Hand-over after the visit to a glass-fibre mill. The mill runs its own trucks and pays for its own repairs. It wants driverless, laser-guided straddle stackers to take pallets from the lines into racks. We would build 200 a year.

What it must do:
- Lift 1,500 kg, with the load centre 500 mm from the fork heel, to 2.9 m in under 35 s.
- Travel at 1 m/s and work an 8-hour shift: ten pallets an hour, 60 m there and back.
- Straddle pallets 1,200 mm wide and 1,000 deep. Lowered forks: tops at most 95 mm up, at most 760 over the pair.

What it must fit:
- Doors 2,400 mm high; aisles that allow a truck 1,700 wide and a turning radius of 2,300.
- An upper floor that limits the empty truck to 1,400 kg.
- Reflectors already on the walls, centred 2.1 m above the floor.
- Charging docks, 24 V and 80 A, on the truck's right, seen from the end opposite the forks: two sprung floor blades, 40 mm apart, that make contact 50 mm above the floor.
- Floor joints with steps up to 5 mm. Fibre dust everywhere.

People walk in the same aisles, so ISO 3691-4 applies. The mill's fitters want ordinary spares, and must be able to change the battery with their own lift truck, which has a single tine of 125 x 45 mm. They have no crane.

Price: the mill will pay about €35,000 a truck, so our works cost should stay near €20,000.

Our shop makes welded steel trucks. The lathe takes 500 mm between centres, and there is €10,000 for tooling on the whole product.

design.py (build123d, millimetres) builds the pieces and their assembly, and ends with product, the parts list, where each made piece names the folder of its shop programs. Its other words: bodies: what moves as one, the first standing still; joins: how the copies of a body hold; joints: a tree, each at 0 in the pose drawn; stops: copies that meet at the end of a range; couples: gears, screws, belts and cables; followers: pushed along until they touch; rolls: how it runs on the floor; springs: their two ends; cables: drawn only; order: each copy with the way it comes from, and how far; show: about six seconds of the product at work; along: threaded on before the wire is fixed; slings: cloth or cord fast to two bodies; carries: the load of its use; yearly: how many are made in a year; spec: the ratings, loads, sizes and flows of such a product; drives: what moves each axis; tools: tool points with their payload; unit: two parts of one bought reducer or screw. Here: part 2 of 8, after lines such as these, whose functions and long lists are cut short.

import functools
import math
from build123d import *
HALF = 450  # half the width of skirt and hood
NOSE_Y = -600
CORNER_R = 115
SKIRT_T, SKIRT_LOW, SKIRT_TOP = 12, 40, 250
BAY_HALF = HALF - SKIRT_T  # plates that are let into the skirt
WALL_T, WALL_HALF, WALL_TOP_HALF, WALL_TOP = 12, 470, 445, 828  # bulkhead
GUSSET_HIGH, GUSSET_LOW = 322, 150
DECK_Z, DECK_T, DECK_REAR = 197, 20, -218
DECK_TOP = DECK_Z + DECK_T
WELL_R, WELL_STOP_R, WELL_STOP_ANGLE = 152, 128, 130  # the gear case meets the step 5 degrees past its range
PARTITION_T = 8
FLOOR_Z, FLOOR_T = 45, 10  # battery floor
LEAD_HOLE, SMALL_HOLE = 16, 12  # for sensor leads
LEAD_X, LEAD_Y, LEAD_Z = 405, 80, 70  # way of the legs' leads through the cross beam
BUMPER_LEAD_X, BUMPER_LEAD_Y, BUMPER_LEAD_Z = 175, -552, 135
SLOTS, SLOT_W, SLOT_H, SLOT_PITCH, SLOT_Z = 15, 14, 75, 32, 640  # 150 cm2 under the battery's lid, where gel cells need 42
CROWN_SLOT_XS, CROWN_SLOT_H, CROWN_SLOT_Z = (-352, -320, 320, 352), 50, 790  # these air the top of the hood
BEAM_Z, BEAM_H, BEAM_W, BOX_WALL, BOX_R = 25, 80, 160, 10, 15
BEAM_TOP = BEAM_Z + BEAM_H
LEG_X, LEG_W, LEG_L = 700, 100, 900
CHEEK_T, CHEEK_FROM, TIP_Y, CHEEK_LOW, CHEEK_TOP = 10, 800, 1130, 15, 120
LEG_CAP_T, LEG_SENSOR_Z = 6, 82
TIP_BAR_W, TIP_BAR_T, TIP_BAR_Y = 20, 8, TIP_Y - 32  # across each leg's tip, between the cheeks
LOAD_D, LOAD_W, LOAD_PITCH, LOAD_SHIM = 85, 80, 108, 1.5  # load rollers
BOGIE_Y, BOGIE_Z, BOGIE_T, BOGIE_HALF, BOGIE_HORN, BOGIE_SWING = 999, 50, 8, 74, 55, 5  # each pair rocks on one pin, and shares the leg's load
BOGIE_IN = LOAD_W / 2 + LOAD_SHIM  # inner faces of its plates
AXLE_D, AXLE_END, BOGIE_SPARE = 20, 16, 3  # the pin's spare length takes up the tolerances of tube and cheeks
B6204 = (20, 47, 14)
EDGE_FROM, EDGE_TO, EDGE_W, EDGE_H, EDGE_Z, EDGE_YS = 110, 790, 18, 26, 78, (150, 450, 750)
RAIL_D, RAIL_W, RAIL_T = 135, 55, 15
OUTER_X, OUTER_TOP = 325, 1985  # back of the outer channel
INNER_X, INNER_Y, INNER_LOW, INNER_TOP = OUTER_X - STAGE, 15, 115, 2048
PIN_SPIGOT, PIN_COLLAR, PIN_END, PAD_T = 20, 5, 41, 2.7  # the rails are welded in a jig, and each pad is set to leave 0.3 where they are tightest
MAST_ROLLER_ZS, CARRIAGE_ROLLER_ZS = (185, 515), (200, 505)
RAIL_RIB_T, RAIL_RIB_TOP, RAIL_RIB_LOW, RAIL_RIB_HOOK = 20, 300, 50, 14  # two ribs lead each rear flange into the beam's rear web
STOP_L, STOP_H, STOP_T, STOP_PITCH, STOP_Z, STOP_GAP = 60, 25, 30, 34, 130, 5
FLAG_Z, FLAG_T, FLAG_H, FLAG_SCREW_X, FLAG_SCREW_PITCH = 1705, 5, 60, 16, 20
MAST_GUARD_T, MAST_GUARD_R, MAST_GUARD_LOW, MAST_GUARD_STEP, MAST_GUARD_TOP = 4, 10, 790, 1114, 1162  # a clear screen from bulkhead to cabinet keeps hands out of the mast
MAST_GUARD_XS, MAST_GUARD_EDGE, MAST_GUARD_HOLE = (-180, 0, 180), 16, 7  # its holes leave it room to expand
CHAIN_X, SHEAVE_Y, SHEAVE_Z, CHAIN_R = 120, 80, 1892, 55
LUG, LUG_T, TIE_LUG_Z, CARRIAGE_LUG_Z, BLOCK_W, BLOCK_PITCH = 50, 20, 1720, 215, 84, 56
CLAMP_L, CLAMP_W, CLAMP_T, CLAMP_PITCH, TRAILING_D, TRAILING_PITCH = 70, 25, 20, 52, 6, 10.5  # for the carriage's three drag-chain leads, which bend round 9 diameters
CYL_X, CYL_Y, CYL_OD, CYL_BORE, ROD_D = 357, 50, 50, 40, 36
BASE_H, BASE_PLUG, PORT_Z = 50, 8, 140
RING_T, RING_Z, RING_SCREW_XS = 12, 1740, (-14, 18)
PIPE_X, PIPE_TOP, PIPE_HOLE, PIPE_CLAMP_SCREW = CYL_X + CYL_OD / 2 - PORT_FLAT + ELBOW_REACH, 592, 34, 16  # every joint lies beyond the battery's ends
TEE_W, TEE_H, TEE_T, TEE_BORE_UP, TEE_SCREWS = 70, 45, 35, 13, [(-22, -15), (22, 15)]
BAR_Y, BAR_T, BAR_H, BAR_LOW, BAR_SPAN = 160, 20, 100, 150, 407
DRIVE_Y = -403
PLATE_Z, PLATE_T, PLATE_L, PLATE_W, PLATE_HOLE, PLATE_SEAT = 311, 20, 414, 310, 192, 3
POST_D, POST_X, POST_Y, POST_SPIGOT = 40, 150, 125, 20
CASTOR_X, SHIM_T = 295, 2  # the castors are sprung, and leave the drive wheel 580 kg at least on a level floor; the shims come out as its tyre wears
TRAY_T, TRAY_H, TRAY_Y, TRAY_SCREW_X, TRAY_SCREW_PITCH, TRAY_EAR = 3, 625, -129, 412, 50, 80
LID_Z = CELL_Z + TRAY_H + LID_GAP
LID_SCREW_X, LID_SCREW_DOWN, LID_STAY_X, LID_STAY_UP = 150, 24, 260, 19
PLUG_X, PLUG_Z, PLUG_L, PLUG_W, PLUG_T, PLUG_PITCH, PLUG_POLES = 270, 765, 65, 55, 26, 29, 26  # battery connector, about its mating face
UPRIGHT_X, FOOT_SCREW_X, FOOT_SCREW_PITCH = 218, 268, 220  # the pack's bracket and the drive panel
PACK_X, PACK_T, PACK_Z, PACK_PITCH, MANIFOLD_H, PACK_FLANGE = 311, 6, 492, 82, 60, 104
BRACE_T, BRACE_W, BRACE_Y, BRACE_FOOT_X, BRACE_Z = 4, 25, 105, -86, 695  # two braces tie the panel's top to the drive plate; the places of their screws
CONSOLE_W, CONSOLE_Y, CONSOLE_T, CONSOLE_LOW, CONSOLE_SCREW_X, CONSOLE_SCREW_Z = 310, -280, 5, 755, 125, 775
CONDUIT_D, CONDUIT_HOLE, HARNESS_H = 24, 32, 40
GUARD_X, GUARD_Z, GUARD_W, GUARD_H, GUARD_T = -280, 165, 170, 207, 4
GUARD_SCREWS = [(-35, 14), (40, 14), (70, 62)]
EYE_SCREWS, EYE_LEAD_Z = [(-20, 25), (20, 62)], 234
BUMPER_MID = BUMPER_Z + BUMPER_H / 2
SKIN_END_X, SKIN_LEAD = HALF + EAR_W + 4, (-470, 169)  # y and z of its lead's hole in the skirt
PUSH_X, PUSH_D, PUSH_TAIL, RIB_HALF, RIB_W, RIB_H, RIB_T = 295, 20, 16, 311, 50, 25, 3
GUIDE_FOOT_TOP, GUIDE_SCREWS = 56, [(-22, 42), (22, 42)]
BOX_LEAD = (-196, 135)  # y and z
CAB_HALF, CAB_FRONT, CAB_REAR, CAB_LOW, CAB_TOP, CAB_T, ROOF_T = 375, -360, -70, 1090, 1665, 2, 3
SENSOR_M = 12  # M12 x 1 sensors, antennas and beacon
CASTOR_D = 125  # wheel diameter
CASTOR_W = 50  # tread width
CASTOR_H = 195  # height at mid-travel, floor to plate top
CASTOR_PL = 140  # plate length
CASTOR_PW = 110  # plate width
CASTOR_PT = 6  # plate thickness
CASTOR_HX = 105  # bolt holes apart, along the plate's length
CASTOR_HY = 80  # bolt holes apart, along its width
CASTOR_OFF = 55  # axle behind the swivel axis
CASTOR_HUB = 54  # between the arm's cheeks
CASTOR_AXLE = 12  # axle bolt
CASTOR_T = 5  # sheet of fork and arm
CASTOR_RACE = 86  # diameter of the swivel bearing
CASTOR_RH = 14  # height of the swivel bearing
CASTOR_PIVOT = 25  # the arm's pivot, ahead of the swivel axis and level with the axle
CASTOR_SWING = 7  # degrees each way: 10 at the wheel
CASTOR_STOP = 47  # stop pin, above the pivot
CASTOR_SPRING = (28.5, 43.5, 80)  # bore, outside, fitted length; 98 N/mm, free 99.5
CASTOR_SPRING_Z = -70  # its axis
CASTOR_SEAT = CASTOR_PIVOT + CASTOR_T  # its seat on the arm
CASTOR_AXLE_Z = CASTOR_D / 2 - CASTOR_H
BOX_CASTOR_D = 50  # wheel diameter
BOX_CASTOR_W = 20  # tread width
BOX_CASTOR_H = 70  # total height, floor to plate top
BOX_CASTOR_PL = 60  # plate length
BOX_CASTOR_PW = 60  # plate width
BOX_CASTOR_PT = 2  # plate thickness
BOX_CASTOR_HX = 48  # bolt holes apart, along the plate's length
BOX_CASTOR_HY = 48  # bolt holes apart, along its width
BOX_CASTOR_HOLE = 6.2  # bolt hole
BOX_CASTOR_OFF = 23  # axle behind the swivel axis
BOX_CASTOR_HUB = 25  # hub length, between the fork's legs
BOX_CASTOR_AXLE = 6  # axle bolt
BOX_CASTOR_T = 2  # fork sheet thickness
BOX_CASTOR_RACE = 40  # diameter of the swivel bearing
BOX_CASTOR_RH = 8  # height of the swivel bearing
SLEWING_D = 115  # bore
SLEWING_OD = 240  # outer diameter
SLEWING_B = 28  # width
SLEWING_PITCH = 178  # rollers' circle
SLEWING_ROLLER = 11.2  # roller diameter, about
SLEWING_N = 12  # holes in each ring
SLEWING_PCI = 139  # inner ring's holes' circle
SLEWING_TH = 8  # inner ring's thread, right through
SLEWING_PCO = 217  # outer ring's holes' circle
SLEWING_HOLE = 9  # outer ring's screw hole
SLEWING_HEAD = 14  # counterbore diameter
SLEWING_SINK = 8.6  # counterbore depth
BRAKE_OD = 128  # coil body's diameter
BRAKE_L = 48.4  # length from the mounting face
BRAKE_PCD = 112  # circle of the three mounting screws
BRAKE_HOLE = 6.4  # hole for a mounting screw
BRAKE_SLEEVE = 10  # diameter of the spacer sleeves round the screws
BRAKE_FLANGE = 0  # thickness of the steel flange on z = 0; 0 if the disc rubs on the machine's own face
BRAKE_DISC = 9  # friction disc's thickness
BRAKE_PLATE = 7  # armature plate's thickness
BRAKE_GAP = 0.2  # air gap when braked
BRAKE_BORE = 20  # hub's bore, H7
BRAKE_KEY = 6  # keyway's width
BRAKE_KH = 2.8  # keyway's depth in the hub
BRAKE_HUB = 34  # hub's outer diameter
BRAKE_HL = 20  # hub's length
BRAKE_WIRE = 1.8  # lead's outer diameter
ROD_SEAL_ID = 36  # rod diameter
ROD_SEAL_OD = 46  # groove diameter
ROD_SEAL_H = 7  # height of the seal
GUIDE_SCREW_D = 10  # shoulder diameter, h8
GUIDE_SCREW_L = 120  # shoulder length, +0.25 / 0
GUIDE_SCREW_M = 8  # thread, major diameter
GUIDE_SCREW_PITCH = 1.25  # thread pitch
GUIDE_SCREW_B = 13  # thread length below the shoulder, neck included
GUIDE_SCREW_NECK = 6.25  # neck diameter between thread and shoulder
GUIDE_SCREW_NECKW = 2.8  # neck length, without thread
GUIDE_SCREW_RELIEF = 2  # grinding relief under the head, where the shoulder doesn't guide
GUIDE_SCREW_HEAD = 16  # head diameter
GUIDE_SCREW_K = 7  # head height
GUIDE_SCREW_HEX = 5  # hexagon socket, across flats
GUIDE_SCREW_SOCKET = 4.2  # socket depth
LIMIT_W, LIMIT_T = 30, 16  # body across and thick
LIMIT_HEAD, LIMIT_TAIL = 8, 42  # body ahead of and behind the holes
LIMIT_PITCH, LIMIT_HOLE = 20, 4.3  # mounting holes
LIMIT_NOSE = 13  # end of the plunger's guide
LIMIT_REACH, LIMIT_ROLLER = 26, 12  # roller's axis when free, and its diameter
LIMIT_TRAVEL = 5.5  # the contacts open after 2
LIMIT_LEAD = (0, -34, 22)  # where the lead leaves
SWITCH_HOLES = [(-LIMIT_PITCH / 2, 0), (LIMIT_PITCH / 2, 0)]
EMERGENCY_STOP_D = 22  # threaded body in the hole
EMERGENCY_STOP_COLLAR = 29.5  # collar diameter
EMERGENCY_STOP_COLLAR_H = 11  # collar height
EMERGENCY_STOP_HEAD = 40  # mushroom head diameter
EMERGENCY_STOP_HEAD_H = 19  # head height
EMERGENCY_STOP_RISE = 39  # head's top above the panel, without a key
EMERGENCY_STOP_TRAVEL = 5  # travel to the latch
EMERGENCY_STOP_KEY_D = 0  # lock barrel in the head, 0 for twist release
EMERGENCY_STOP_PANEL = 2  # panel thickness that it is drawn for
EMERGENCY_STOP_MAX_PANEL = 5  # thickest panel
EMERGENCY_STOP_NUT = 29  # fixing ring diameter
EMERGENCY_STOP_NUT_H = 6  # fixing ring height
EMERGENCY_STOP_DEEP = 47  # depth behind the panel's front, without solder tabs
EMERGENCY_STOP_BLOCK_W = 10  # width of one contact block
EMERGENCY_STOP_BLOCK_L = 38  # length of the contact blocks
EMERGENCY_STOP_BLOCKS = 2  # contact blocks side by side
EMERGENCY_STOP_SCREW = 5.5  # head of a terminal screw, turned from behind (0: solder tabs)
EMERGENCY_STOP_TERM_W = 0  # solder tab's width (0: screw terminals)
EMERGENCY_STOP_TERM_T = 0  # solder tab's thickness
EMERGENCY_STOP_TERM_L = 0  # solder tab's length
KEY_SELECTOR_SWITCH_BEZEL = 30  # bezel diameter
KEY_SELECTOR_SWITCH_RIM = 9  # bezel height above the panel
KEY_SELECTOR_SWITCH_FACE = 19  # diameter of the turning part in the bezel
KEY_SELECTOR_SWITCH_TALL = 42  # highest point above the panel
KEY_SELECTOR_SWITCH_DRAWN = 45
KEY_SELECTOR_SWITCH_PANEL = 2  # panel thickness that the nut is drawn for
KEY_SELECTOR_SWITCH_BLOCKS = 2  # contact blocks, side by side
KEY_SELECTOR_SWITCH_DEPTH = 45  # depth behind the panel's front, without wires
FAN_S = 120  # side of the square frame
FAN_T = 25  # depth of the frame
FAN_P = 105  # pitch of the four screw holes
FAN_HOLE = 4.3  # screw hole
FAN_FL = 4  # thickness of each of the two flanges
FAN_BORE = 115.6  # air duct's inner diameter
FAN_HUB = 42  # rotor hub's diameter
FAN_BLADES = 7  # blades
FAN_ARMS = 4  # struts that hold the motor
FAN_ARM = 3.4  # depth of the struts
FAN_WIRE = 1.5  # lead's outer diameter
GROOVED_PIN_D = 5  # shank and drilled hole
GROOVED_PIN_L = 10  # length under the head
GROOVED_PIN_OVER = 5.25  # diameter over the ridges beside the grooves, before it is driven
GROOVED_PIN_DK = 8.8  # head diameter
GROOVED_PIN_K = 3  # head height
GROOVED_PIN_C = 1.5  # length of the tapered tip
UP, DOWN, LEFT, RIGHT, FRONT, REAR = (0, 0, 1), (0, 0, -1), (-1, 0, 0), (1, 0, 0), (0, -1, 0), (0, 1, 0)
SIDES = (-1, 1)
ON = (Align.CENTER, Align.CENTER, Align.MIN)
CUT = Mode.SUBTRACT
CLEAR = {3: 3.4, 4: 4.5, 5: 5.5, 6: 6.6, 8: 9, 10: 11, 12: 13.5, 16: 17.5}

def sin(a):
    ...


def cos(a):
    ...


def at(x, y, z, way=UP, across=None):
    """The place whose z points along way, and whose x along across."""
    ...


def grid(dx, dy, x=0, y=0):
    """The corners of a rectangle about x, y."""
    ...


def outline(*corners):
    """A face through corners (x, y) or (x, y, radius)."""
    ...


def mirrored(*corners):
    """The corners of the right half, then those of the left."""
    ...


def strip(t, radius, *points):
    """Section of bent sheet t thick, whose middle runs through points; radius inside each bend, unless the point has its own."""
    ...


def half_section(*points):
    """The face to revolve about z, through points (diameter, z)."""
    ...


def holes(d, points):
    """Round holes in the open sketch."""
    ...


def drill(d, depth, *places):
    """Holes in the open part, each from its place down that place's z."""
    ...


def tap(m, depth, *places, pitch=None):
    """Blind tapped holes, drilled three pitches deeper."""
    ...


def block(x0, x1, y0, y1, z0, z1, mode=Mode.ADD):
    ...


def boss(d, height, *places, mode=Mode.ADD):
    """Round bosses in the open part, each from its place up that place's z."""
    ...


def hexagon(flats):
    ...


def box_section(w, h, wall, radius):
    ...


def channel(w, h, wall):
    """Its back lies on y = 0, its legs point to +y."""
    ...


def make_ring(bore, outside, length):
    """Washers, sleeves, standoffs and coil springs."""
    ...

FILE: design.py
def make_castor_fork():
    """A crown and two legs, with the spring's seat between their front ends; a slot in each leg ends the arm's swing."""
    top, gap, seat = -CASTOR_PT - CASTOR_RH, CASTOR_HUB + 2 * CASTOR_T + 1, CASTOR_SEAT + CASTOR_SPRING[2]
    low, nose = CASTOR_SPRING_Z - 26, CASTOR_AXLE_Z - 17
    with BuildPart() as fork:
        leg = (gap + CASTOR_T) / 2
        extrude(Plane.YZ * strip(CASTOR_T, CASTOR_T, (-leg, -CASTOR_H), (-leg, top - CASTOR_T / 2), (leg, top - CASTOR_T / 2), (leg, -CASTOR_H)), CASTOR_D, both=True)
        side = outline((-CASTOR_RACE / 2, top), (seat + CASTOR_T, top), (seat + CASTOR_T, low), (CASTOR_PIVOT + 14, nose, 16), (CASTOR_PIVOT - 14, nose, 16), (-CASTOR_RACE / 2, top - CASTOR_RH))
        extrude(Plane.XZ * side, CASTOR_D, both=True, mode=Mode.INTERSECT)
        block(seat, seat + CASTOR_T, -leg, leg, low, top - CASTOR_T)
        boss(CASTOR_SPRING[0] - 2, 8, at(seat, 0, CASTOR_SPRING_Z, LEFT))
        with Locations((0, 0, top)):  # lower ball race
            Cone(CASTOR_RACE / 2, 0.46 * CASTOR_RACE, 0.5 * CASTOR_RH, align=ON)
            Cylinder(CASTOR_AXLE / 2 + 1.1, 3 * CASTOR_RH, mode=CUT)
        with BuildSketch(Plane.XZ):
            with Locations((CASTOR_PIVOT, CASTOR_AXLE_Z + CASTOR_STOP)):
                SlotOverall(2 * CASTOR_STOP * sin(CASTOR_SWING) + 10.3, 11)
        extrude(amount=CASTOR_D, both=True, mode=CUT)
        boss(CASTOR_AXLE, 2 * leg, at(CASTOR_PIVOT, -leg, CASTOR_AXLE_Z, REAR))
        for s in SIDES:  # the pivot bolt's head and nut
            extrude(at(CASTOR_PIVOT, s * (leg + CASTOR_T / 2), CASTOR_AXLE_Z, (0, s, 0)) * hexagon(18), 7)
    return fork.part


def make_castor_arm():
    """A bell crank: the wheel at its tail, the spring's seat at its top."""
    half, top = CASTOR_HUB / 2 + CASTOR_T, CASTOR_SPRING_Z + 24
    with BuildPart() as arm:
        side = outline((-CASTOR_OFF - 15, CASTOR_AXLE_Z - 15, 14), (CASTOR_PIVOT + 15, CASTOR_AXLE_Z - 15, 14), (CASTOR_PIVOT + 15, top, 6), (CASTOR_PIVOT - 15, top, 6),
                       (CASTOR_PIVOT - 25, CASTOR_AXLE_Z + 15, 15), (-CASTOR_OFF - 15, CASTOR_AXLE_Z + 15, 14))
        extrude(Plane.XZ * side, half, both=True)
        block(-CASTOR_D, CASTOR_D, -CASTOR_HUB / 2, CASTOR_HUB / 2, -CASTOR_H, 0, CUT)
        block(CASTOR_PIVOT, CASTOR_SEAT, -half, half, CASTOR_SPRING_Z - 24, top)
        boss(CASTOR_SPRING[0] - 2, 8, at(CASTOR_SEAT, 0, CASTOR_SPRING_Z, RIGHT))
        boss(CASTOR_AXLE, 2 * half, at(-CASTOR_OFF, -half, CASTOR_AXLE_Z, REAR))
        boss(10, CASTOR_T + 1, *[at(CASTOR_PIVOT, s * half, CASTOR_AXLE_Z + CASTOR_STOP, (0, s, 0)) for s in SIDES])
        drill(CASTOR_AXLE + 0.1, 2 * half, at(CASTOR_PIVOT, half, CASTOR_AXLE_Z, REAR))
    return arm.part


def make_castor_spring():
    return make_ring(*CASTOR_SPRING)


def make_castor_wheel():
    with BuildPart() as wheel:
        with Locations(Location((-CASTOR_OFF, 0, CASTOR_D / 2 - CASTOR_H), (90, 0, 0))):
            Cylinder(CASTOR_D / 2, CASTOR_W)
        fillet(wheel.edges().filter_by(GeomType.CIRCLE), 0.16 * CASTOR_W)
        for side in (-1, 1):
            with Locations(Location((-CASTOR_OFF, side * CASTOR_W / 2, CASTOR_D / 2 - CASTOR_H), (90, 0, 0))):
                Cylinder(0.38 * CASTOR_D, 0.06 * CASTOR_W, mode=Mode.SUBTRACT)  # the rim lies in from the tread
                Cylinder(0.33 * CASTOR_D, 0.6 * CASTOR_W, mode=Mode.SUBTRACT)
        with Locations(Location((-CASTOR_OFF, 0, CASTOR_D / 2 - CASTOR_H), (90, 0, 0))):
            Cylinder(0.9 * CASTOR_AXLE + 2, CASTOR_HUB - 0.4)
            Cylinder(CASTOR_AXLE / 2 + 0.1, 2 * CASTOR_HUB, mode=Mode.SUBTRACT)
    return wheel.part


def make_box_castor_plate():
    with BuildPart() as plate:
        with Locations((0, 0, -BOX_CASTOR_PT / 2)):
            Box(BOX_CASTOR_PL, BOX_CASTOR_PW, BOX_CASTOR_PT)
        fillet(plate.edges().filter_by(Axis.Z), 2.5 * BOX_CASTOR_PT)
        with GridLocations(BOX_CASTOR_HX, BOX_CASTOR_HY, 2, 2):
            Hole(BOX_CASTOR_HOLE / 2)
        with Locations((0, 0, -BOX_CASTOR_PT)):  # upper ball race
            Cone(0.36 * BOX_CASTOR_RACE, 0.46 * BOX_CASTOR_RACE, 0.45 * BOX_CASTOR_RH, rotation=(180, 0, 0), align=(Align.CENTER, Align.CENTER, Align.MIN))
        floor = BOX_CASTOR_PT + BOX_CASTOR_RH + BOX_CASTOR_T
        with Locations((0, 0, -(floor + 0.2 + BOX_CASTOR_PT) / 2)):  # king pin, riveted under the fork
            Cylinder(BOX_CASTOR_AXLE / 2 + 1, floor + 0.2 - BOX_CASTOR_PT)
        with Locations((0, 0, -floor - 0.2)):
            Cone(0.8 * BOX_CASTOR_AXLE + 1, 0.6 * BOX_CASTOR_AXLE, 0.3 * BOX_CASTOR_AXLE, rotation=(180, 0, 0), align=(Align.CENTER, Align.CENTER, Align.MIN))
        Cylinder(0.8 * BOX_CASTOR_AXLE, BOX_CASTOR_PT / 2, mode=Mode.SUBTRACT)  # the pin's head lies sunk in the plate
    return plate.part


def make_box_castor_fork():
    top, axle = -BOX_CASTOR_PT - BOX_CASTOR_RH, BOX_CASTOR_D / 2 - BOX_CASTOR_H
    with BuildPart() as fork:
        with BuildSketch(Plane.YZ):  # bent sheet: a crown and two legs
            with Locations((0, top - BOX_CASTOR_H)):
                RectangleRounded(BOX_CASTOR_HUB + 2 * BOX_CASTOR_T, 2 * BOX_CASTOR_H, 2.5 * BOX_CASTOR_T)
                RectangleRounded(BOX_CASTOR_HUB, 2 * BOX_CASTOR_H - 2 * BOX_CASTOR_T, 1.5 * BOX_CASTOR_T, mode=Mode.SUBTRACT)
        extrude(amount=2 * BOX_CASTOR_D, both=True)
        with BuildSketch(Plane.XZ):  # outline from the side
            with Locations((-BOX_CASTOR_OFF, axle)):
                Circle(1.3 * BOX_CASTOR_AXLE)
            with Locations((0, top - BOX_CASTOR_RH / 2)):
                Rectangle(BOX_CASTOR_RACE, BOX_CASTOR_RH)
            make_hull()
        extrude(amount=BOX_CASTOR_D, both=True, mode=Mode.INTERSECT)
        with Locations((0, 0, top)):  # lower ball race
            Cone(BOX_CASTOR_RACE / 2, 0.46 * BOX_CASTOR_RACE, 0.5 * BOX_CASTOR_RH, align=(Align.CENTER, Align.CENTER, Align.MIN))
        with Locations((0, 0, top)):
            Cylinder(BOX_CASTOR_AXLE / 2 + 1.1, 3 * BOX_CASTOR_RH, mode=Mode.SUBTRACT)
        with Locations(Location((-BOX_CASTOR_OFF, 0, axle), (90, 0, 0))):
            Cylinder(BOX_CASTOR_AXLE / 2, BOX_CASTOR_HUB + 2 * BOX_CASTOR_T + 1.6 * BOX_CASTOR_AXLE)
        for side in (-1, 1):  # bolt head and nut
            with BuildSketch(Plane((-BOX_CASTOR_OFF, side * (BOX_CASTOR_HUB / 2 + BOX_CASTOR_T), axle), (1, 0, 0), (0, side, 0))):
                RegularPolygon(0.8 * BOX_CASTOR_AXLE, 6, major_radius=False)
            extrude(amount=0.65 * BOX_CASTOR_AXLE)
    return fork.part


def make_box_castor_wheel():
    with BuildPart() as wheel:
        with Locations(Location((-BOX_CASTOR_OFF, 0, BOX_CASTOR_D / 2 - BOX_CASTOR_H), (90, 0, 0))):
            Cylinder(BOX_CASTOR_D / 2, BOX_CASTOR_W)
        fillet(wheel.edges().filter_by(GeomType.CIRCLE), 0.16 * BOX_CASTOR_W)
        for side in (-1, 1):
            with Locations(Location((-BOX_CASTOR_OFF, side * BOX_CASTOR_W / 2, BOX_CASTOR_D / 2 - BOX_CASTOR_H), (90, 0, 0))):
                Cylinder(0.38 * BOX_CASTOR_D, 0.06 * BOX_CASTOR_W, mode=Mode.SUBTRACT)  # the rim lies in from the tread
                Cylinder(0.33 * BOX_CASTOR_D, 0.6 * BOX_CASTOR_W, mode=Mode.SUBTRACT)
        with Locations(Location((-BOX_CASTOR_OFF, 0, BOX_CASTOR_D / 2 - BOX_CASTOR_H), (90, 0, 0))):
            Cylinder(0.9 * BOX_CASTOR_AXLE + 2, BOX_CASTOR_HUB - 0.4)
            Cylinder(BOX_CASTOR_AXLE / 2 + 0.1, 2 * BOX_CASTOR_HUB, mode=Mode.SUBTRACT)
    return wheel.part


def make_slewing_outer_ring():
    p, h, c = SLEWING_PITCH / 2, SLEWING_ROLLER * 0.707, SLEWING_B / 2
    with BuildPart() as ring:
        with BuildSketch(Plane.XZ):
            with BuildLine():  # the V is the rollers' track
                Polyline((p + 0.25, 0), (SLEWING_OD / 2, 0), (SLEWING_OD / 2, SLEWING_B), (p + 0.25, SLEWING_B), (p + 0.25, c + h), (p + 0.25 + h, c), (p + 0.25, c - h), close=True)
            make_face()
        revolve(axis=Axis.Z)
        chamfer(ring.edges().filter_by(GeomType.CIRCLE).group_by(SortBy.RADIUS)[-1], SLEWING_B * 0.05)
        with Locations((0, 0, SLEWING_B)):
            with PolarLocations(SLEWING_PCO / 2, SLEWING_N):
                CounterBoreHole(SLEWING_HOLE / 2, SLEWING_HEAD / 2, SLEWING_SINK)
    return ring.part


def make_slewing_inner_ring():
    p, h, c = SLEWING_PITCH / 2, SLEWING_ROLLER * 0.707, SLEWING_B / 2
    with BuildPart() as ring:
        with BuildSketch(Plane.XZ):
            with BuildLine():
                Polyline((SLEWING_D / 2, 0), (p - 0.25, 0), (p - 0.25, c - h), (p, c - h), (p + h, c), (p, c + h), (p - 0.25, c + h), (p - 0.25, SLEWING_B), (SLEWING_D / 2, SLEWING_B), close=True)
            make_face()
        revolve(axis=Axis.Z)
        chamfer(ring.edges().filter_by(GeomType.CIRCLE).group_by(SortBy.RADIUS)[0], SLEWING_B * 0.05)
        with PolarLocations(SLEWING_PCI / 2, SLEWING_N):
            Cylinder(SLEWING_TH / 2, 2 * SLEWING_B, mode=Mode.SUBTRACT)  # tapped through
    return ring.part


def brake_helper(d, low, high):
    """Upright round bars where the three screws pass."""
    with BuildPart() as bars:
        with Locations(*[(BRAKE_PCD / 2 * math.cos(math.radians(a)), BRAKE_PCD / 2 * math.sin(math.radians(a)), (low + high) / 2) for a in (90, 210, 330)]):
            Cylinder(d / 2, high - low)
    return bars.part


def make_brake_body():
    low = BRAKE_FLANGE + BRAKE_DISC + BRAKE_PLATE + BRAKE_GAP
    with BuildPart() as body:
        with Locations((0, 0, (low + BRAKE_L) / 2)):
            Cylinder(BRAKE_OD / 2, BRAKE_L - low)
        chamfer(body.edges().group_by(Axis.Z)[-1], 0.01 * BRAKE_OD)
        with Locations((0, 0, BRAKE_L)):
            Cylinder(BRAKE_PCD * 0.36, 1.6, mode=Mode.SUBTRACT)  # shallow recess on the back
        add(brake_helper(BRAKE_SLEEVE, 0, low + 1))
        if BRAKE_FLANGE:
            with Locations((0, 0, BRAKE_FLANGE / 2)):
                Cylinder(BRAKE_OD / 2, BRAKE_FLANGE)
        with Locations((0, 0, BRAKE_L / 2)):
            Cylinder(BRAKE_HUB / 2 + 0.5, BRAKE_L, mode=Mode.SUBTRACT)
        add(brake_helper(BRAKE_HOLE, 0, BRAKE_L), mode=Mode.SUBTRACT)
        with Locations((0, -BRAKE_OD / 2, low + 0.3 * (BRAKE_L - low))):
            Box(2 * BRAKE_WIRE + 1, 6, BRAKE_WIRE + 1, mode=Mode.SUBTRACT)  # where the leads come out
    return body.part


def make_brake_plate():
    low = BRAKE_FLANGE + BRAKE_DISC
    with BuildPart() as plate:
        with Locations((0, 0, low + BRAKE_PLATE / 2)):
            Cylinder(BRAKE_OD / 2 - 0.5, BRAKE_PLATE)
            Cylinder(BRAKE_HUB / 2 + 0.5, BRAKE_PLATE, mode=Mode.SUBTRACT)
        add(brake_helper(BRAKE_SLEEVE + 0.4, low, low + BRAKE_PLATE), mode=Mode.SUBTRACT)  # it slides on the sleeves
    return plate.part


def make_brake_rotor():
    with BuildPart() as rotor:
        with Locations((0, 0, BRAKE_FLANGE + BRAKE_DISC / 2)):
            Cylinder((BRAKE_PCD - BRAKE_SLEEVE) / 2 - 1, BRAKE_DISC)
        with Locations((0, 0, BRAKE_FLANGE + BRAKE_HL / 2)):
            Cylinder(BRAKE_HUB / 2, BRAKE_HL)
            Cylinder(BRAKE_BORE / 2, BRAKE_HL, mode=Mode.SUBTRACT)
            Box(BRAKE_KEY, BRAKE_BORE / 2 + BRAKE_KH, BRAKE_HL, align=(Align.CENTER, Align.MIN, Align.CENTER), mode=Mode.SUBTRACT)
    return rotor.part


def make_brake_release():
    """Hand release: a yoke round the front of the coil body, and its lever."""
    r = BRAKE_OD / 2
    with BuildPart() as release:
        add(make_ring(BRAKE_OD, BRAKE_OD + 6, 12))
        block(-BRAKE_OD, BRAKE_OD, 0, BRAKE_OD, 0, 12, CUT)
        block(-7, 7, -r - 14, -r - 1, 0, 12)
        boss(8, 60, Pos(0, -r - 8, 12))
        with Locations((0, -r - 8, 78)):
            Sphere(10)
    return release.part


def make_rod_seal_seal(inside=ROD_SEAL_ID, outside=ROD_SEAL_OD):
    r, w = inside / 2, (outside - inside) / 2
    m = r + w / 2
    with BuildPart() as seal:
        with BuildSketch(Plane.XZ):
            with BuildLine():  # heel, outer lip, the open U, inner lip; the flanks stand back behind the lips
                Polyline((m, 0.55 * ROD_SEAL_H), (m - 0.2 * w, ROD_SEAL_H), (r + 0.12 * w, ROD_SEAL_H), (r, 0.82 * ROD_SEAL_H), (r + 0.05 * w, 0.4 * ROD_SEAL_H), (r + 0.02 * w, 0.06 * ROD_SEAL_H), (r + 0.07 * w, 0),
                         (r + 0.93 * w, 0), (r + 0.98 * w, 0.06 * ROD_SEAL_H), (r + 0.95 * w, 0.4 * ROD_SEAL_H), (r + w, 0.82 * ROD_SEAL_H), (r + 0.88 * w, ROD_SEAL_H), (m + 0.2 * w, ROD_SEAL_H), (m, 0.55 * ROD_SEAL_H))
            make_face()
            fillet(vertices().sort_by(lambda v: abs(v.X - m) + abs(v.Z - 0.55 * ROD_SEAL_H))[0], 0.1 * w)
        revolve(axis=Axis.Z)
    return seal.part


def make_guide_screw_screw():
    down = (Align.CENTER, Align.CENTER, Align.MAX)
    with BuildPart() as screw:
        with Locations((0, 0, GUIDE_SCREW_L + GUIDE_SCREW_K)):
            Cylinder(GUIDE_SCREW_HEAD / 2, GUIDE_SCREW_K, align=down)
        chamfer(screw.edges().group_by(Axis.Z)[-1], 0.04 * GUIDE_SCREW_HEAD)
        with BuildSketch(Plane.XY.offset(GUIDE_SCREW_L + GUIDE_SCREW_K)):
            RegularPolygon(GUIDE_SCREW_HEX / 2, 6, major_radius=False)
        extrude(amount=-GUIDE_SCREW_SOCKET, mode=Mode.SUBTRACT)
        with Locations((0, 0, GUIDE_SCREW_L)):
            Cylinder(0.47 * GUIDE_SCREW_D, GUIDE_SCREW_RELIEF, align=down)
        with Locations((0, 0, GUIDE_SCREW_L - GUIDE_SCREW_RELIEF)):
            Cylinder(GUIDE_SCREW_D / 2, GUIDE_SCREW_L - GUIDE_SCREW_RELIEF, align=down)  # the ground shoulder
        chamfer(screw.edges().group_by(Axis.Z)[0], 0.03 * GUIDE_SCREW_D)
        Cylinder(GUIDE_SCREW_NECK / 2, GUIDE_SCREW_NECKW, align=down)
        with Locations((0, 0, -GUIDE_SCREW_NECKW)):
            Cylinder(GUIDE_SCREW_M / 2, GUIDE_SCREW_B - GUIDE_SCREW_NECKW, align=down)  # the thread, at its major diameter
        chamfer(screw.edges().group_by(Axis.Z)[0], 0.6 * GUIDE_SCREW_PITCH)
    return screw.part


def make_limit_switch():
    """Lies on z = 0, about its two holes; the plunger points along +y."""
    with BuildPart() as body:
        block(-LIMIT_W / 2, LIMIT_W / 2, -LIMIT_TAIL, LIMIT_HEAD, 0, LIMIT_T)
        fillet(body.edges().filter_by(Axis.Z), 2)
        boss(12, LIMIT_NOSE, at(0, 0, LIMIT_T / 2, REAR))
        boss(10, LIMIT_LEAD[2], Pos(*LIMIT_LEAD[:2], 0))
        drill(8.1, LIMIT_NOSE + LIMIT_TRAVEL, at(0, LIMIT_NOSE, LIMIT_T / 2, REAR))
        drill(LIMIT_HOLE, LIMIT_T, *[Pos(x, y, LIMIT_T) for x, y in SWITCH_HOLES])
    return body.part


def make_limit_plunger():
    with BuildPart() as plunger:
        boss(8, LIMIT_REACH, at(0, 0, LIMIT_T / 2, REAR))
        boss(LIMIT_ROLLER, 4, Pos(0, LIMIT_REACH, LIMIT_T / 2 - 2))
    return plunger.part


def make_emergency_stop_body():
    with BuildPart() as body:
        Cylinder(EMERGENCY_STOP_COLLAR / 2, EMERGENCY_STOP_COLLAR_H, align=(Align.CENTER, Align.CENTER, Align.MIN))
        fillet(body.edges().group_by(Axis.Z)[-1], 1.2)
        Cylinder(EMERGENCY_STOP_D / 2, EMERGENCY_STOP_MAX_PANEL + EMERGENCY_STOP_NUT_H + 2, rotation=(180, 0, 0), align=(Align.CENTER, Align.CENTER, Align.MIN))
        with Locations((0, 0, EMERGENCY_STOP_COLLAR_H)):
            Cylinder(0.41 * EMERGENCY_STOP_D + 0.15, 2 * EMERGENCY_STOP_TRAVEL + 2, mode=Mode.SUBTRACT)  # the head's stem slides here
    return body.part


def make_emergency_stop_head():
    with BuildPart() as head:
        with Locations((0, 0, EMERGENCY_STOP_RISE - EMERGENCY_STOP_HEAD_H / 2)):
            Cylinder(EMERGENCY_STOP_HEAD / 2, EMERGENCY_STOP_HEAD_H)
        fillet(head.edges().group_by(Axis.Z)[-1], 0.5 * EMERGENCY_STOP_HEAD_H)
        fillet(head.edges().group_by(Axis.Z)[0], 1.5)
        with Locations((0, 0, EMERGENCY_STOP_COLLAR_H - 0.8)):
            Cylinder(0.41 * EMERGENCY_STOP_D, EMERGENCY_STOP_RISE - EMERGENCY_STOP_COLLAR_H - 2, align=(Align.CENTER, Align.CENTER, Align.MIN))
        if EMERGENCY_STOP_KEY_D:
            with Locations((0, 0, EMERGENCY_STOP_RISE - 1)):
                Cylinder(EMERGENCY_STOP_KEY_D / 2, 5, align=(Align.CENTER, Align.CENTER, Align.MIN))
            with Locations((0, 0, EMERGENCY_STOP_RISE + 4)):
                Box(2, 0.55 * EMERGENCY_STOP_KEY_D, 6, mode=Mode.SUBTRACT)  # keyway
        else:
            with BuildSketch(Plane.XY.offset(EMERGENCY_STOP_RISE)):  # arrows that show the way to turn
                for a in (0, 120, 240):
                    SlotArc(CenterArc((0, 0), 0.19 * EMERGENCY_STOP_HEAD, a, 60), 0.035 * EMERGENCY_STOP_HEAD)
                    with Locations(Location((0.19 * EMERGENCY_STOP_HEAD * math.cos(math.radians(a)), 0.19 * EMERGENCY_STOP_HEAD * math.sin(math.radians(a)), 0), (0, 0, a + 30))):
                        RegularPolygon(0.07 * EMERGENCY_STOP_HEAD, 3)
            extrude(amount=-0.7, mode=Mode.SUBTRACT)
    return head.part


def make_emergency_stop_nut():
    with BuildPart() as nut:
        with Locations((0, 0, -EMERGENCY_STOP_PANEL - EMERGENCY_STOP_NUT_H / 2)):
            Cylinder(EMERGENCY_STOP_NUT / 2, EMERGENCY_STOP_NUT_H)
            with PolarLocations(EMERGENCY_STOP_NUT / 2, 12):
                Cylinder(0.05 * EMERGENCY_STOP_NUT, EMERGENCY_STOP_NUT_H, mode=Mode.SUBTRACT)
            Cylinder(EMERGENCY_STOP_D / 2, EMERGENCY_STOP_NUT_H, mode=Mode.SUBTRACT)
    return nut.part


def make_emergency_stop_contacts():
    top = -EMERGENCY_STOP_MAX_PANEL - EMERGENCY_STOP_NUT_H - 2
    with BuildPart() as contacts:
        with Locations((0, 0, top - 3)):
            Box(EMERGENCY_STOP_COLLAR, EMERGENCY_STOP_COLLAR, 6)  # coupling on the body's end
        fillet(contacts.edges().filter_by(Axis.Z), 2)
        with Locations((0, 0, (top - 6 - EMERGENCY_STOP_DEEP) / 2)):
            with GridLocations(EMERGENCY_STOP_BLOCK_W, 0, EMERGENCY_STOP_BLOCKS, 1):
                Box(EMERGENCY_STOP_BLOCK_W - 0.3, EMERGENCY_STOP_BLOCK_L, EMERGENCY_STOP_DEEP + top - 6)
        if EMERGENCY_STOP_SCREW:
            with GridLocations(EMERGENCY_STOP_BLOCK_W, EMERGENCY_STOP_BLOCK_L, EMERGENCY_STOP_BLOCKS, 2):
                with Locations((0, 0, 8 - EMERGENCY_STOP_DEEP)):
                    Box(4.5, 12, 4.5, mode=Mode.SUBTRACT)  # the wire goes in at the block's end
            with GridLocations(EMERGENCY_STOP_BLOCK_W, EMERGENCY_STOP_BLOCK_L - 10, EMERGENCY_STOP_BLOCKS, 2):
                with Locations((0, 0, -EMERGENCY_STOP_DEEP)):
                    Cylinder(EMERGENCY_STOP_SCREW / 2 + 0.5, 6, mode=Mode.SUBTRACT)
                with Locations((0, 0, 2.2 - EMERGENCY_STOP_DEEP)):
                    Cylinder(EMERGENCY_STOP_SCREW / 2, 2.4)  # terminal screw, sunk
                with Locations((0, 0, 1 - EMERGENCY_STOP_DEEP)):
                    Box(EMERGENCY_STOP_SCREW, 1, 1.6, mode=Mode.SUBTRACT)
        else:
            with Locations((0, 0, -EMERGENCY_STOP_DEEP - EMERGENCY_STOP_TERM_L / 2)):
                with GridLocations(EMERGENCY_STOP_BLOCK_W, EMERGENCY_STOP_BLOCK_L - 1.6 * EMERGENCY_STOP_TERM_W, EMERGENCY_STOP_BLOCKS, 2):
                    Box(EMERGENCY_STOP_TERM_W, EMERGENCY_STOP_TERM_T, EMERGENCY_STOP_TERM_L)
    return contacts.part


def make_key_selector_switch_head():
    with BuildPart() as head:
        with Locations((0, 0, KEY_SELECTOR_SWITCH_RIM / 2)):
            Cylinder(KEY_SELECTOR_SWITCH_BEZEL / 2, KEY_SELECTOR_SWITCH_RIM)
        chamfer(head.edges().group_by(Axis.Z)[-1], 1.5)
        with Locations((0, 0, -8)):
            Cylinder(11, 16)  # M22 barrel through the panel
        with Locations((0, 11.5, -0.4 * KEY_SELECTOR_SWITCH_PANEL)):
            Box(3, 2.4, 0.8 * KEY_SELECTOR_SWITCH_PANEL)  # lug that sits in the hole's notch
        with Locations((0, 0, KEY_SELECTOR_SWITCH_RIM / 2 + 1)):
            Cylinder(KEY_SELECTOR_SWITCH_FACE / 2 + 0.15, KEY_SELECTOR_SWITCH_RIM - 2, mode=Mode.SUBTRACT)  # pocket for the turning part
        with Locations((0, 0, -9)):
            Cylinder(8, 14, mode=Mode.SUBTRACT)
        with Locations((0, 10, -15)):
            Box(3.1, 6, 2, mode=Mode.SUBTRACT)  # notch for the carrier's key
    return head.part


def make_key_selector_switch_nut():
    with BuildPart() as nut:
        with Locations((0, 0, -KEY_SELECTOR_SWITCH_PANEL - 2.5)):
            Cylinder(14.3, 5)
            Cylinder(11, 5, mode=Mode.SUBTRACT)
            with PolarLocations(14.6, 12):
                Cylinder(1.2, 5, mode=Mode.SUBTRACT)  # grips for the ring spanner
    return nut.part


def make_key_selector_switch_lock():
    with BuildPart() as lock:
        with Locations((0, 0, KEY_SELECTOR_SWITCH_RIM / 2 + 1.75)):
            Cylinder(KEY_SELECTOR_SWITCH_FACE / 2, KEY_SELECTOR_SWITCH_RIM - 0.5)
        chamfer(lock.edges().group_by(Axis.Z)[-1], 0.6)
        with Locations((0, 0, (KEY_SELECTOR_SWITCH_RIM + KEY_SELECTOR_SWITCH_TALL) / 2 - 6)):
            Box(2, 8, KEY_SELECTOR_SWITCH_TALL - KEY_SELECTOR_SWITCH_RIM - 12)  # the key's blade
        with BuildSketch(Plane.YZ):
            with Locations((0, KEY_SELECTOR_SWITCH_TALL - 10)):
                RectangleRounded(24, 20, 7)
            with Locations((0, KEY_SELECTOR_SWITCH_TALL - 5)):
                Circle(2.5, mode=Mode.SUBTRACT)  # for a key ring
        extrude(amount=1, both=True)
    return lock.part.rotate(Axis.Z, KEY_SELECTOR_SWITCH_DRAWN)

def make_key_selector_switch_contacts():
    deep = KEY_SELECTOR_SWITCH_DEPTH - 20
    with BuildPart() as block:
        with Locations((0, 0, -16)):
            Box(30, 34, 8)  # carrier, clamped on the barrel
        with Locations((0, 0, -14)):
            Cylinder(11.05, 4, mode=Mode.SUBTRACT)
        with Locations((0, 10, -15)):
            Box(3, 4, 2)  # key
        with Locations((0, 0, -20 - deep / 2)):
            with GridLocations(20, 1, KEY_SELECTOR_SWITCH_BLOCKS, 1):
                Box(9.8, 40, deep)
        with Locations((0, 0, -KEY_SELECTOR_SWITCH_DEPTH)):
            with GridLocations(20, 30, KEY_SELECTOR_SWITCH_BLOCKS, 2):
                Cylinder(3.3, 8, mode=Mode.SUBTRACT)
        with Locations((0, 0, -KEY_SELECTOR_SWITCH_DEPTH + 3)):
            with GridLocations(20, 30, KEY_SELECTOR_SWITCH_BLOCKS, 2):
                Cylinder(2.9, 2)  # terminal screws
                with Locations((0, 0, -1)):
                    Box(5, 0.8, 1.2, mode=Mode.SUBTRACT)
        with Locations((0, 0, -KEY_SELECTOR_SWITCH_DEPTH + 8)):
            with GridLocations(20, 40, KEY_SELECTOR_SWITCH_BLOCKS, 2):
                Box(5, 8, 4, mode=Mode.SUBTRACT)  # wire entries
    return block.part


def make_fan_frame():
    with BuildPart() as frame:
        with BuildSketch(Plane.XY, Plane.XY.offset(FAN_T - FAN_FL)):
            RectangleRounded(FAN_S, FAN_S, (FAN_S - FAN_P) * 0.42)
        extrude(amount=FAN_FL)
        with Locations((0, 0, FAN_T / 2)):
            Cylinder(FAN_S / 2 - 0.2, FAN_T)
            Cylinder(FAN_BORE / 2, FAN_T, mode=Mode.SUBTRACT)
        with Locations((0, 0, FAN_ARM / 2)):
            Cylinder(FAN_HUB / 2, FAN_ARM)  # motor's base, with the circuit board inside
        reach = (FAN_BORE + 1 - FAN_HUB) / 2 + 1
        for k in range(FAN_ARMS):
            with Locations(Location((0, 0, 0), (0, 0, 360 / FAN_ARMS * k - 90)) * Location((FAN_HUB / 2 - 1 + reach / 2, 0, FAN_ARM / 2))):
                Box(reach, 2 * FAN_WIRE + 1.4, FAN_ARM)
        with Locations(*[(x, y, FAN_T / 2) for x in (-FAN_P / 2, FAN_P / 2) for y in (-FAN_P / 2, FAN_P / 2)]):
            Cylinder(4, FAN_T)  # ribbed corners, for through screws
            Cylinder(FAN_HOLE / 2, FAN_T, mode=Mode.SUBTRACT)
        with Locations((0, -FAN_HUB / 2 + 1 - FAN_S / 2, FAN_WIRE / 2)):
            Box(2 * FAN_WIRE + 0.1, FAN_S, FAN_WIRE + 0.1, mode=Mode.SUBTRACT)  # the leads' channel, out through the flange
    return frame.part


def make_fan_rotor():
    low, high = FAN_ARM + 0.4, FAN_T - 0.5
    tall, tip = high - low - 0.8, FAN_BORE / 2 - 0.012 * FAN_S - 0.1
    with BuildPart() as blade:
        for r, lean in ((FAN_HUB / 2 - 0.6, 48), (tip + 2, 28)):
            c, s = math.cos(math.radians(lean)), math.sin(math.radians(lean))
            half = tall / s / 2 * 0.94
            with BuildSketch(Plane((r, 0, (low + high) / 2), (0, c, s), (1, 0, 0))):
                with BuildLine():
                    ThreePointArc((-half, 0), (0, half * 0.14 + 0.5 + FAN_S / 150), (half, 0))
                    ThreePointArc((half, 0), (0, half * 0.14), (-half, 0))
                make_face()
        loft()
        with Locations((0, 0, (low + high) / 2)):
            Cylinder(tip, high - low, mode=Mode.INTERSECT)
    with BuildPart() as rotor:
        with Locations((0, 0, (low + high) / 2)):
            Cylinder(FAN_HUB / 2, high - low)
        fillet(rotor.edges().group_by(Axis.Z)[-1], FAN_HUB * 0.04)
        for k in range(FAN_BLADES):
            add(blade.part.rotate(Axis.Z, 360 / FAN_BLADES * k))
    return rotor.part


def make_grooved_pin_pin():
    with BuildPart() as pin:
        with BuildSketch():
            Circle(GROOVED_PIN_D / 2)
            for side in (-17, 17):  # a ridge stands up on both sides of each groove
                with PolarLocations(GROOVED_PIN_OVER / 2 - 0.07 * GROOVED_PIN_D, 3, start_angle=side - 90):
                    Circle(0.07 * GROOVED_PIN_D)
            with PolarLocations(GROOVED_PIN_D / 2, 3, start_angle=-90):
                Rectangle(0.2 * GROOVED_PIN_D, 0.2 * GROOVED_PIN_D, rotation=45, mode=Mode.SUBTRACT)
        extrude(amount=-(GROOVED_PIN_L - GROOVED_PIN_C))
        with Locations((0, 0, -GROOVED_PIN_L + GROOVED_PIN_C / 2)):
            Cone(0.38 * GROOVED_PIN_D, 0.49 * GROOVED_PIN_D, GROOVED_PIN_C)
        with BuildSketch(Plane.XZ):
            with BuildLine():
                TangentArc((0, GROOVED_PIN_K), (GROOVED_PIN_DK / 2, 0), tangent=(1, 0))
                Polyline((GROOVED_PIN_DK / 2, 0), (0, 0), (0, GROOVED_PIN_K))
            make_face()
        revolve(axis=Axis.Z)
    return pin.part


# ---- Chassis. Upright plates are drawn flat, with the height as y.

POSTS = grid(2 * POST_X, 2 * POST_Y)
CASTOR_HOLES = grid(CASTOR_HX, CASTOR_HY)
FOOT_SCREWS = [(s * FOOT_SCREW_X, k * FOOT_SCREW_PITCH / 2) for s in SIDES for k in SIDES]
BLOCK_XS = [s * CHAIN_X + k * BLOCK_PITCH / 2 for s in SIDES for k in SIDES]
TRAY_SCREWS = grid(2 * TRAY_SCREW_X, TRAY_SCREW_PITCH)
PLUG_SCREWS = [(-PLUG_L / 2, k * PLUG_PITCH / 2) for k in SIDES]
CONSOLE_SCREWS = [(s * CONSOLE_SCREW_X, CONSOLE_SCREW_Z) for s in SIDES]
RING_SCREWS = [(s * (CYL_X + x), RING_Z) for s in SIDES for x in RING_SCREW_XS]
CLAMP_SCREWS = [(s * CLAMP_PITCH / 2, 0) for s in SIDES]
BRACE_FEET = [(BRACE_FOOT_X, k * BRACE_Y) for k in SIDES]
FLAG_SCREWS = [(FLAG_SCREW_X, FLAG_H / 2 + k * FLAG_SCREW_PITCH) for k in (-1, 0, 1)]
TEE_AT = at(PIPE_X, -WALL_T, PACK_Z, FRONT, UP)
MAST_GUARD_SEATS = [at(x, y + MAST_GUARD_T, z, REAR) for y, z in ((0, MAST_GUARD_LOW + MAST_GUARD_EDGE), (CAB_REAR, MAST_GUARD_TOP - MAST_GUARD_EDGE)) for x in MAST_GUARD_XS]
PIPE_CLAMPS = [at(0, -WALL_T, PIPE_TOP, FRONT, LEFT), at(-PIPE_X, -WALL_T, (PORT_Z + PIPE_TOP) / 2, FRONT, UP)]


def make_bulkhead():
    """Rear wall of the drive bay; its wings are the legs' gussets."""
    wing = LEG_X + LEG_W / 2 + CHEEK_T
    with BuildPart() as wall:
        with BuildSketch():
            add(outline(*mirrored((wing, BEAM_Z), (wing, GUSSET_LOW, 8), (WALL_HALF, GUSSET_HIGH, 10), (WALL_TOP_HALF, WALL_TOP, 40))))
            holes(PIPE_HOLE, [(s * PIPE_X, PORT_Z) for s in SIDES])
            holes(LEAD_HOLE, [(s * LEAD_X, LEAD_Z) for s in SIDES])
            fixings = [TEE_AT * Pos(*screw) for screw in TEE_SCREWS] + [clamp * Pos(0, PIPE_CLAMP_SCREW) for clamp in PIPE_CLAMPS]
            holes(6, [(place.position.X, place.position.Z) for place in fixings])
            holes(5, [(x, MAST_GUARD_LOW + MAST_GUARD_EDGE) for x in MAST_GUARD_XS])
            holes(8, CONSOLE_SCREWS + [(s * LID_STAY_X, LID_Z + LID_STAY_UP) for s in SIDES])
            holes(6, [(PLUG_X + x, PLUG_Z + z) for x, z in PLUG_SCREWS])
            with Locations(*[(x, CROWN_SLOT_Z) for x in CROWN_SLOT_XS]):
                SlotOverall(CROWN_SLOT_H, SLOT_W, rotation=90, mode=CUT)
            with Locations((0, SLOT_Z)):
                with GridLocations(SLOT_PITCH, 0, SLOTS, 1):
                    SlotOverall(SLOT_H, SLOT_W, rotation=90, mode=CUT)
        extrude(amount=WALL_T)
    return wall.part


def make_skirt():
    side, nose = HALF - SKIRT_T / 2, NOSE_Y + SKIRT_T / 2
    with BuildPart() as skirt:
        extrude(Pos(0, 0, SKIRT_LOW) * strip(SKIRT_T, CORNER_R - SKIRT_T, (-side, -WALL_T), (-side, nose), (side, nose), (side, -WALL_T)), SKIRT_TOP - SKIRT_LOW)
        drill(PUSH_TAIL + 2, SKIRT_T, *[at(s * PUSH_X, NOSE_Y, BUMPER_MID, FRONT) for s in SIDES])
        drill(8, SKIRT_T, *[at(s * PUSH_X + x, NOSE_Y, BUMPER_MID + z, FRONT) for s in SIDES for x, z in GUIDE_SCREWS])
        drill(8, SKIRT_T, *[at(GUARD_X + x, NOSE_Y, GUARD_Z + z, FRONT) for x, z in GUARD_SCREWS])
        drill(SMALL_HOLE, SKIRT_T, at(GUARD_X, NOSE_Y, EYE_LEAD_Z, FRONT), *[at(s * BUMPER_LEAD_X, NOSE_Y, BUMPER_LEAD_Z, FRONT) for s in SIDES])
        drill(SMALL_HOLE, SKIRT_T, *[at(s * HALF, *SKIN_LEAD, (s, 0, 0)) for s in SIDES])
        drill(CONDUIT_HOLE, SKIRT_T, at(HALF, *BOX_LEAD, RIGHT))
    return skirt.part


def make_deck():
    """About the steering axis."""
    nose, rear = NOSE_Y + SKIRT_T - DRIVE_Y, DECK_REAR - DRIVE_Y
    with BuildPart() as deck:
        with BuildSketch():
            add(outline(*mirrored((BAY_HALF, nose, CORNER_R - SKIRT_T + 2), (BAY_HALF, rear))))
            Circle(WELL_R, mode=CUT)
            add(outline((0, 0), *[(1.1 * WELL_R * cos(a), 1.1 * WELL_R * sin(a)) for a in range(WELL_STOP_ANGLE, 361 - WELL_STOP_ANGLE, 25)]))
            Circle(WELL_STOP_R, mode=CUT)
            holes(POST_SPIGOT, POSTS)
            holes(10, [(s * CASTOR_X + x, y) for s in SIDES for x, y in CASTOR_HOLES])
            holes(8, FOOT_SCREWS)
            holes(LEAD_HOLE, [(s * BUMPER_LEAD_X, BUMPER_LEAD_Y - DRIVE_Y) for s in SIDES])
        extrude(amount=DECK_T)
    return deck.part


def make_partition():
    with BuildPart() as partition:
        with BuildSketch():
            Rectangle(2 * BAY_HALF, DECK_Z - SKIRT_LOW, align=(Align.CENTER, Align.MIN))
        extrude(amount=PARTITION_T)
    return partition.part


def make_battery_floor():
    """About the battery's middle."""
    with BuildPart() as floor:
        with BuildSketch():
            add(outline(*mirrored((BAY_HALF, DECK_REAR - TRAY_Y), (BAY_HALF, -WALL_T - TRAY_Y))))
            holes(8, TRAY_SCREWS)
        extrude(amount=FLOOR_T)
    return floor.part


def make_drive_post():
    top = PLATE_Z - DECK_TOP
    with BuildPart() as post:
        revolve(half_section((0, -12), (POST_SPIGOT - 2.2, -12), (POST_SPIGOT - 0.2, -11), (POST_SPIGOT - 0.2, 0), (POST_D, 0), (POST_D, top - 1), (POST_D - 2, top), (0, top)), Axis.Z)
        tap(12, 26, Pos(0, 0, top))
    return post.part


def make_cross_beam():
    """Along z; x is its width and y its height."""
    half = LEG_X - LEG_W / 2
    with BuildPart() as beam:
        extrude(box_section(BEAM_W, BEAM_H, BOX_WALL, BOX_R), half, both=True)
        drill(LEAD_HOLE, BOX_WALL, *[at(-BEAM_W / 2, LEAD_Z - BEAM_Z - BEAM_H / 2, s * LEAD_X, LEFT) for s in SIDES])
    return beam.part


def make_leg():
    """Along z, about its middle; turned end for end it serves the other side."""
    with BuildPart() as leg:
        extrude(box_section(LEG_W, BEAM_H, BOX_WALL, BOX_R), LEG_L / 2, both=True)
        drill(LEAD_HOLE, LEG_W, *[at(LEG_W / 2, LEAD_Z - BEAM_Z - BEAM_H / 2, s * (LEG_L / 2 - LEAD_Y), RIGHT) for s in SIDES])
        drill(5, BOX_WALL, *[at(LEG_W / 2, EDGE_Z - BEAM_Z - BEAM_H / 2, y - LEG_L / 2, RIGHT) for y in EDGE_YS])
    return leg.part


def make_leg_cheek():
    """From the tip of the leg."""
    root = CHEEK_FROM - TIP_Y
    with BuildPart() as cheek:
        with BuildSketch():
            add(outline((root, BEAM_Z + 20, 6), (root + 90, BEAM_Z + 20, 20), (root + 115, CHEEK_LOW, 20), (0, CHEEK_LOW, 12), (0, CHEEK_TOP, 16), (root + 40, CHEEK_TOP, 20), (root, BEAM_TOP - 12, 6)))
            holes(AXLE_D, [(BOGIE_Y - TIP_Y, BOGIE_Z)])
        extrude(amount=CHEEK_T)
    return cheek.part


def make_leg_cap():
    """Covers the rollers, and closes the tip."""
    top, nose = BEAM_TOP + LEG_CAP_T / 2, -4 - LEG_CAP_T / 2
    with BuildPart() as cap:
        extrude(Plane.YZ * strip(LEG_CAP_T, 10, (CHEEK_FROM + 40 - TIP_Y, top), (nose, top), (nose, CHEEK_LOW + 5)), LEG_W / 2, both=True)
        drill(SENSOR_M, LEG_CAP_T, at(0, -4, LEG_SENSOR_Z, REAR))
    return cap.part


def make_tip_bar():
    with BuildPart() as bar:
        Box(LEG_W, TIP_BAR_W, TIP_BAR_T, align=ON)
    return bar.part


def make_load_axle():
    """About its middle; its ends are pressed into the bogie's plates."""
    d, end, top = AXLE_D - 0.02, AXLE_END + 0.06, BOGIE_IN + BOGIE_T
    half = [(0, top), (end - 1.5, top), (end, top - 1), (end, BOGIE_IN), (d - 1, BOGIE_IN), (d, BOGIE_IN - 0.5)]
    with BuildPart() as axle:
        revolve(half_section(*half, *[(a, -z) for a, z in half[::-1]]), Axis.Z)
    return axle.part


def make_bogie_plate():
    """About the pin; its horns meet the leg's cap at each end of the swing."""
    axle, top = LOAD_D / 2 - BOGIE_Z, (BEAM_TOP - BOGIE_Z - BOGIE_HORN * sin(BOGIE_SWING)) / cos(BOGIE_SWING)
    with BuildPart() as plate:
        with BuildSketch():
            add(outline(*mirrored((BOGIE_HALF, axle - 20, 18), (BOGIE_HALF, 10, 20), (BOGIE_HORN, top))))
            holes(AXLE_D, [(0, 0)])
            holes(AXLE_END, [(k * LOAD_PITCH / 2, axle) for k in SIDES])
        extrude(amount=BOGIE_T)
    return plate.part


def make_bogie_pin():
    return headed_pin(AXLE_D, LEG_W + 2 * CHEEK_T + BOGIE_SPARE, 0.1)


def make_load_roller():
    """Polyurethane on a steel hub, with a seat for a 6204 at each end."""
    seat, width = B6204[1] - 0.015, B6204[2]
    with BuildPart() as roller:
        revolve(half_section((seat, 0), (LOAD_D, 0, 4), (LOAD_D, LOAD_W, 4), (seat, LOAD_W), (seat, LOAD_W - width), (seat - 5, LOAD_W - width), (seat - 5, width), (seat, width)), Axis.Z)
    return roller.part


def make_roller_sleeve():
    return make_ring(AXLE_D + 0.5, 27, LOAD_W - 2 * B6204[2])


def make_safety_edge():
    """Rubber profile on its carrier; along x, about the leg's middle."""
    with BuildPart() as edge:
        extrude(Plane.YZ * outline(*mirrored((EDGE_H / 2, 0), (EDGE_H / 2, EDGE_W, 11))), (EDGE_TO - EDGE_FROM) / 2, both=True)
        drill(CLEAR[5], EDGE_W, *[Pos(y - LEG_L / 2, 0, EDGE_W) for y in EDGE_YS])
        drill(11, EDGE_W - 4, *[Pos(y - LEG_L / 2, 0, EDGE_W) for y in EDGE_YS])
    return edge.part


def make_castor_shim():
    with BuildPart() as shim:
        with BuildSketch():
            RectangleRounded(CASTOR_PL, CASTOR_PW, 10)
            holes(CLEAR[10], CASTOR_HOLES)
        extrude(amount=SHIM_T)
    return shim.part


# ---- Mast


def make_outer_rail():
    with BuildPart() as rail:
        extrude(channel(RAIL_D, RAIL_W, RAIL_T), OUTER_TOP - BEAM_TOP)
    return rail.part


def make_rail_rib():
    """Behind the outer rail's flange, and over the beam's corner; x is the truck's y."""
    clear, hook = BAR_Y - 4, BEAM_W + RAIL_RIB_HOOK
    with BuildPart() as rib:
        extrude(outline((RAIL_D, BEAM_TOP), (BEAM_W, BEAM_TOP, BOX_R), (BEAM_W, RAIL_RIB_LOW), (hook, RAIL_RIB_LOW, 6), (hook, BEAM_TOP + 10, 20), (clear, BAR_LOW - 10, 20), (clear, RAIL_RIB_TOP - 80, 100), (RAIL_D + 6, RAIL_RIB_TOP), (RAIL_D, RAIL_RIB_TOP)), RAIL_RIB_T)
    return rib.part


def inner_rail(side):
    """On the right, x runs to the rear; on the left, to the front."""
    with BuildPart() as rail:
        extrude(channel(RAIL_D, RAIL_W, RAIL_T), INNER_TOP - INNER_LOW)
        drill(PIN_SPIGOT, RAIL_T, *[at(-side * INNER_Y, 0, z - INNER_LOW, FRONT) for z in MAST_ROLLER_ZS])
        drill(8, RAIL_T, *[at(k * STOP_PITCH / 2, 0, STOP_Z - INNER_LOW, FRONT) for k in SIDES])
    return rail.part


def make_left_inner_rail():
    return inner_rail(-1)
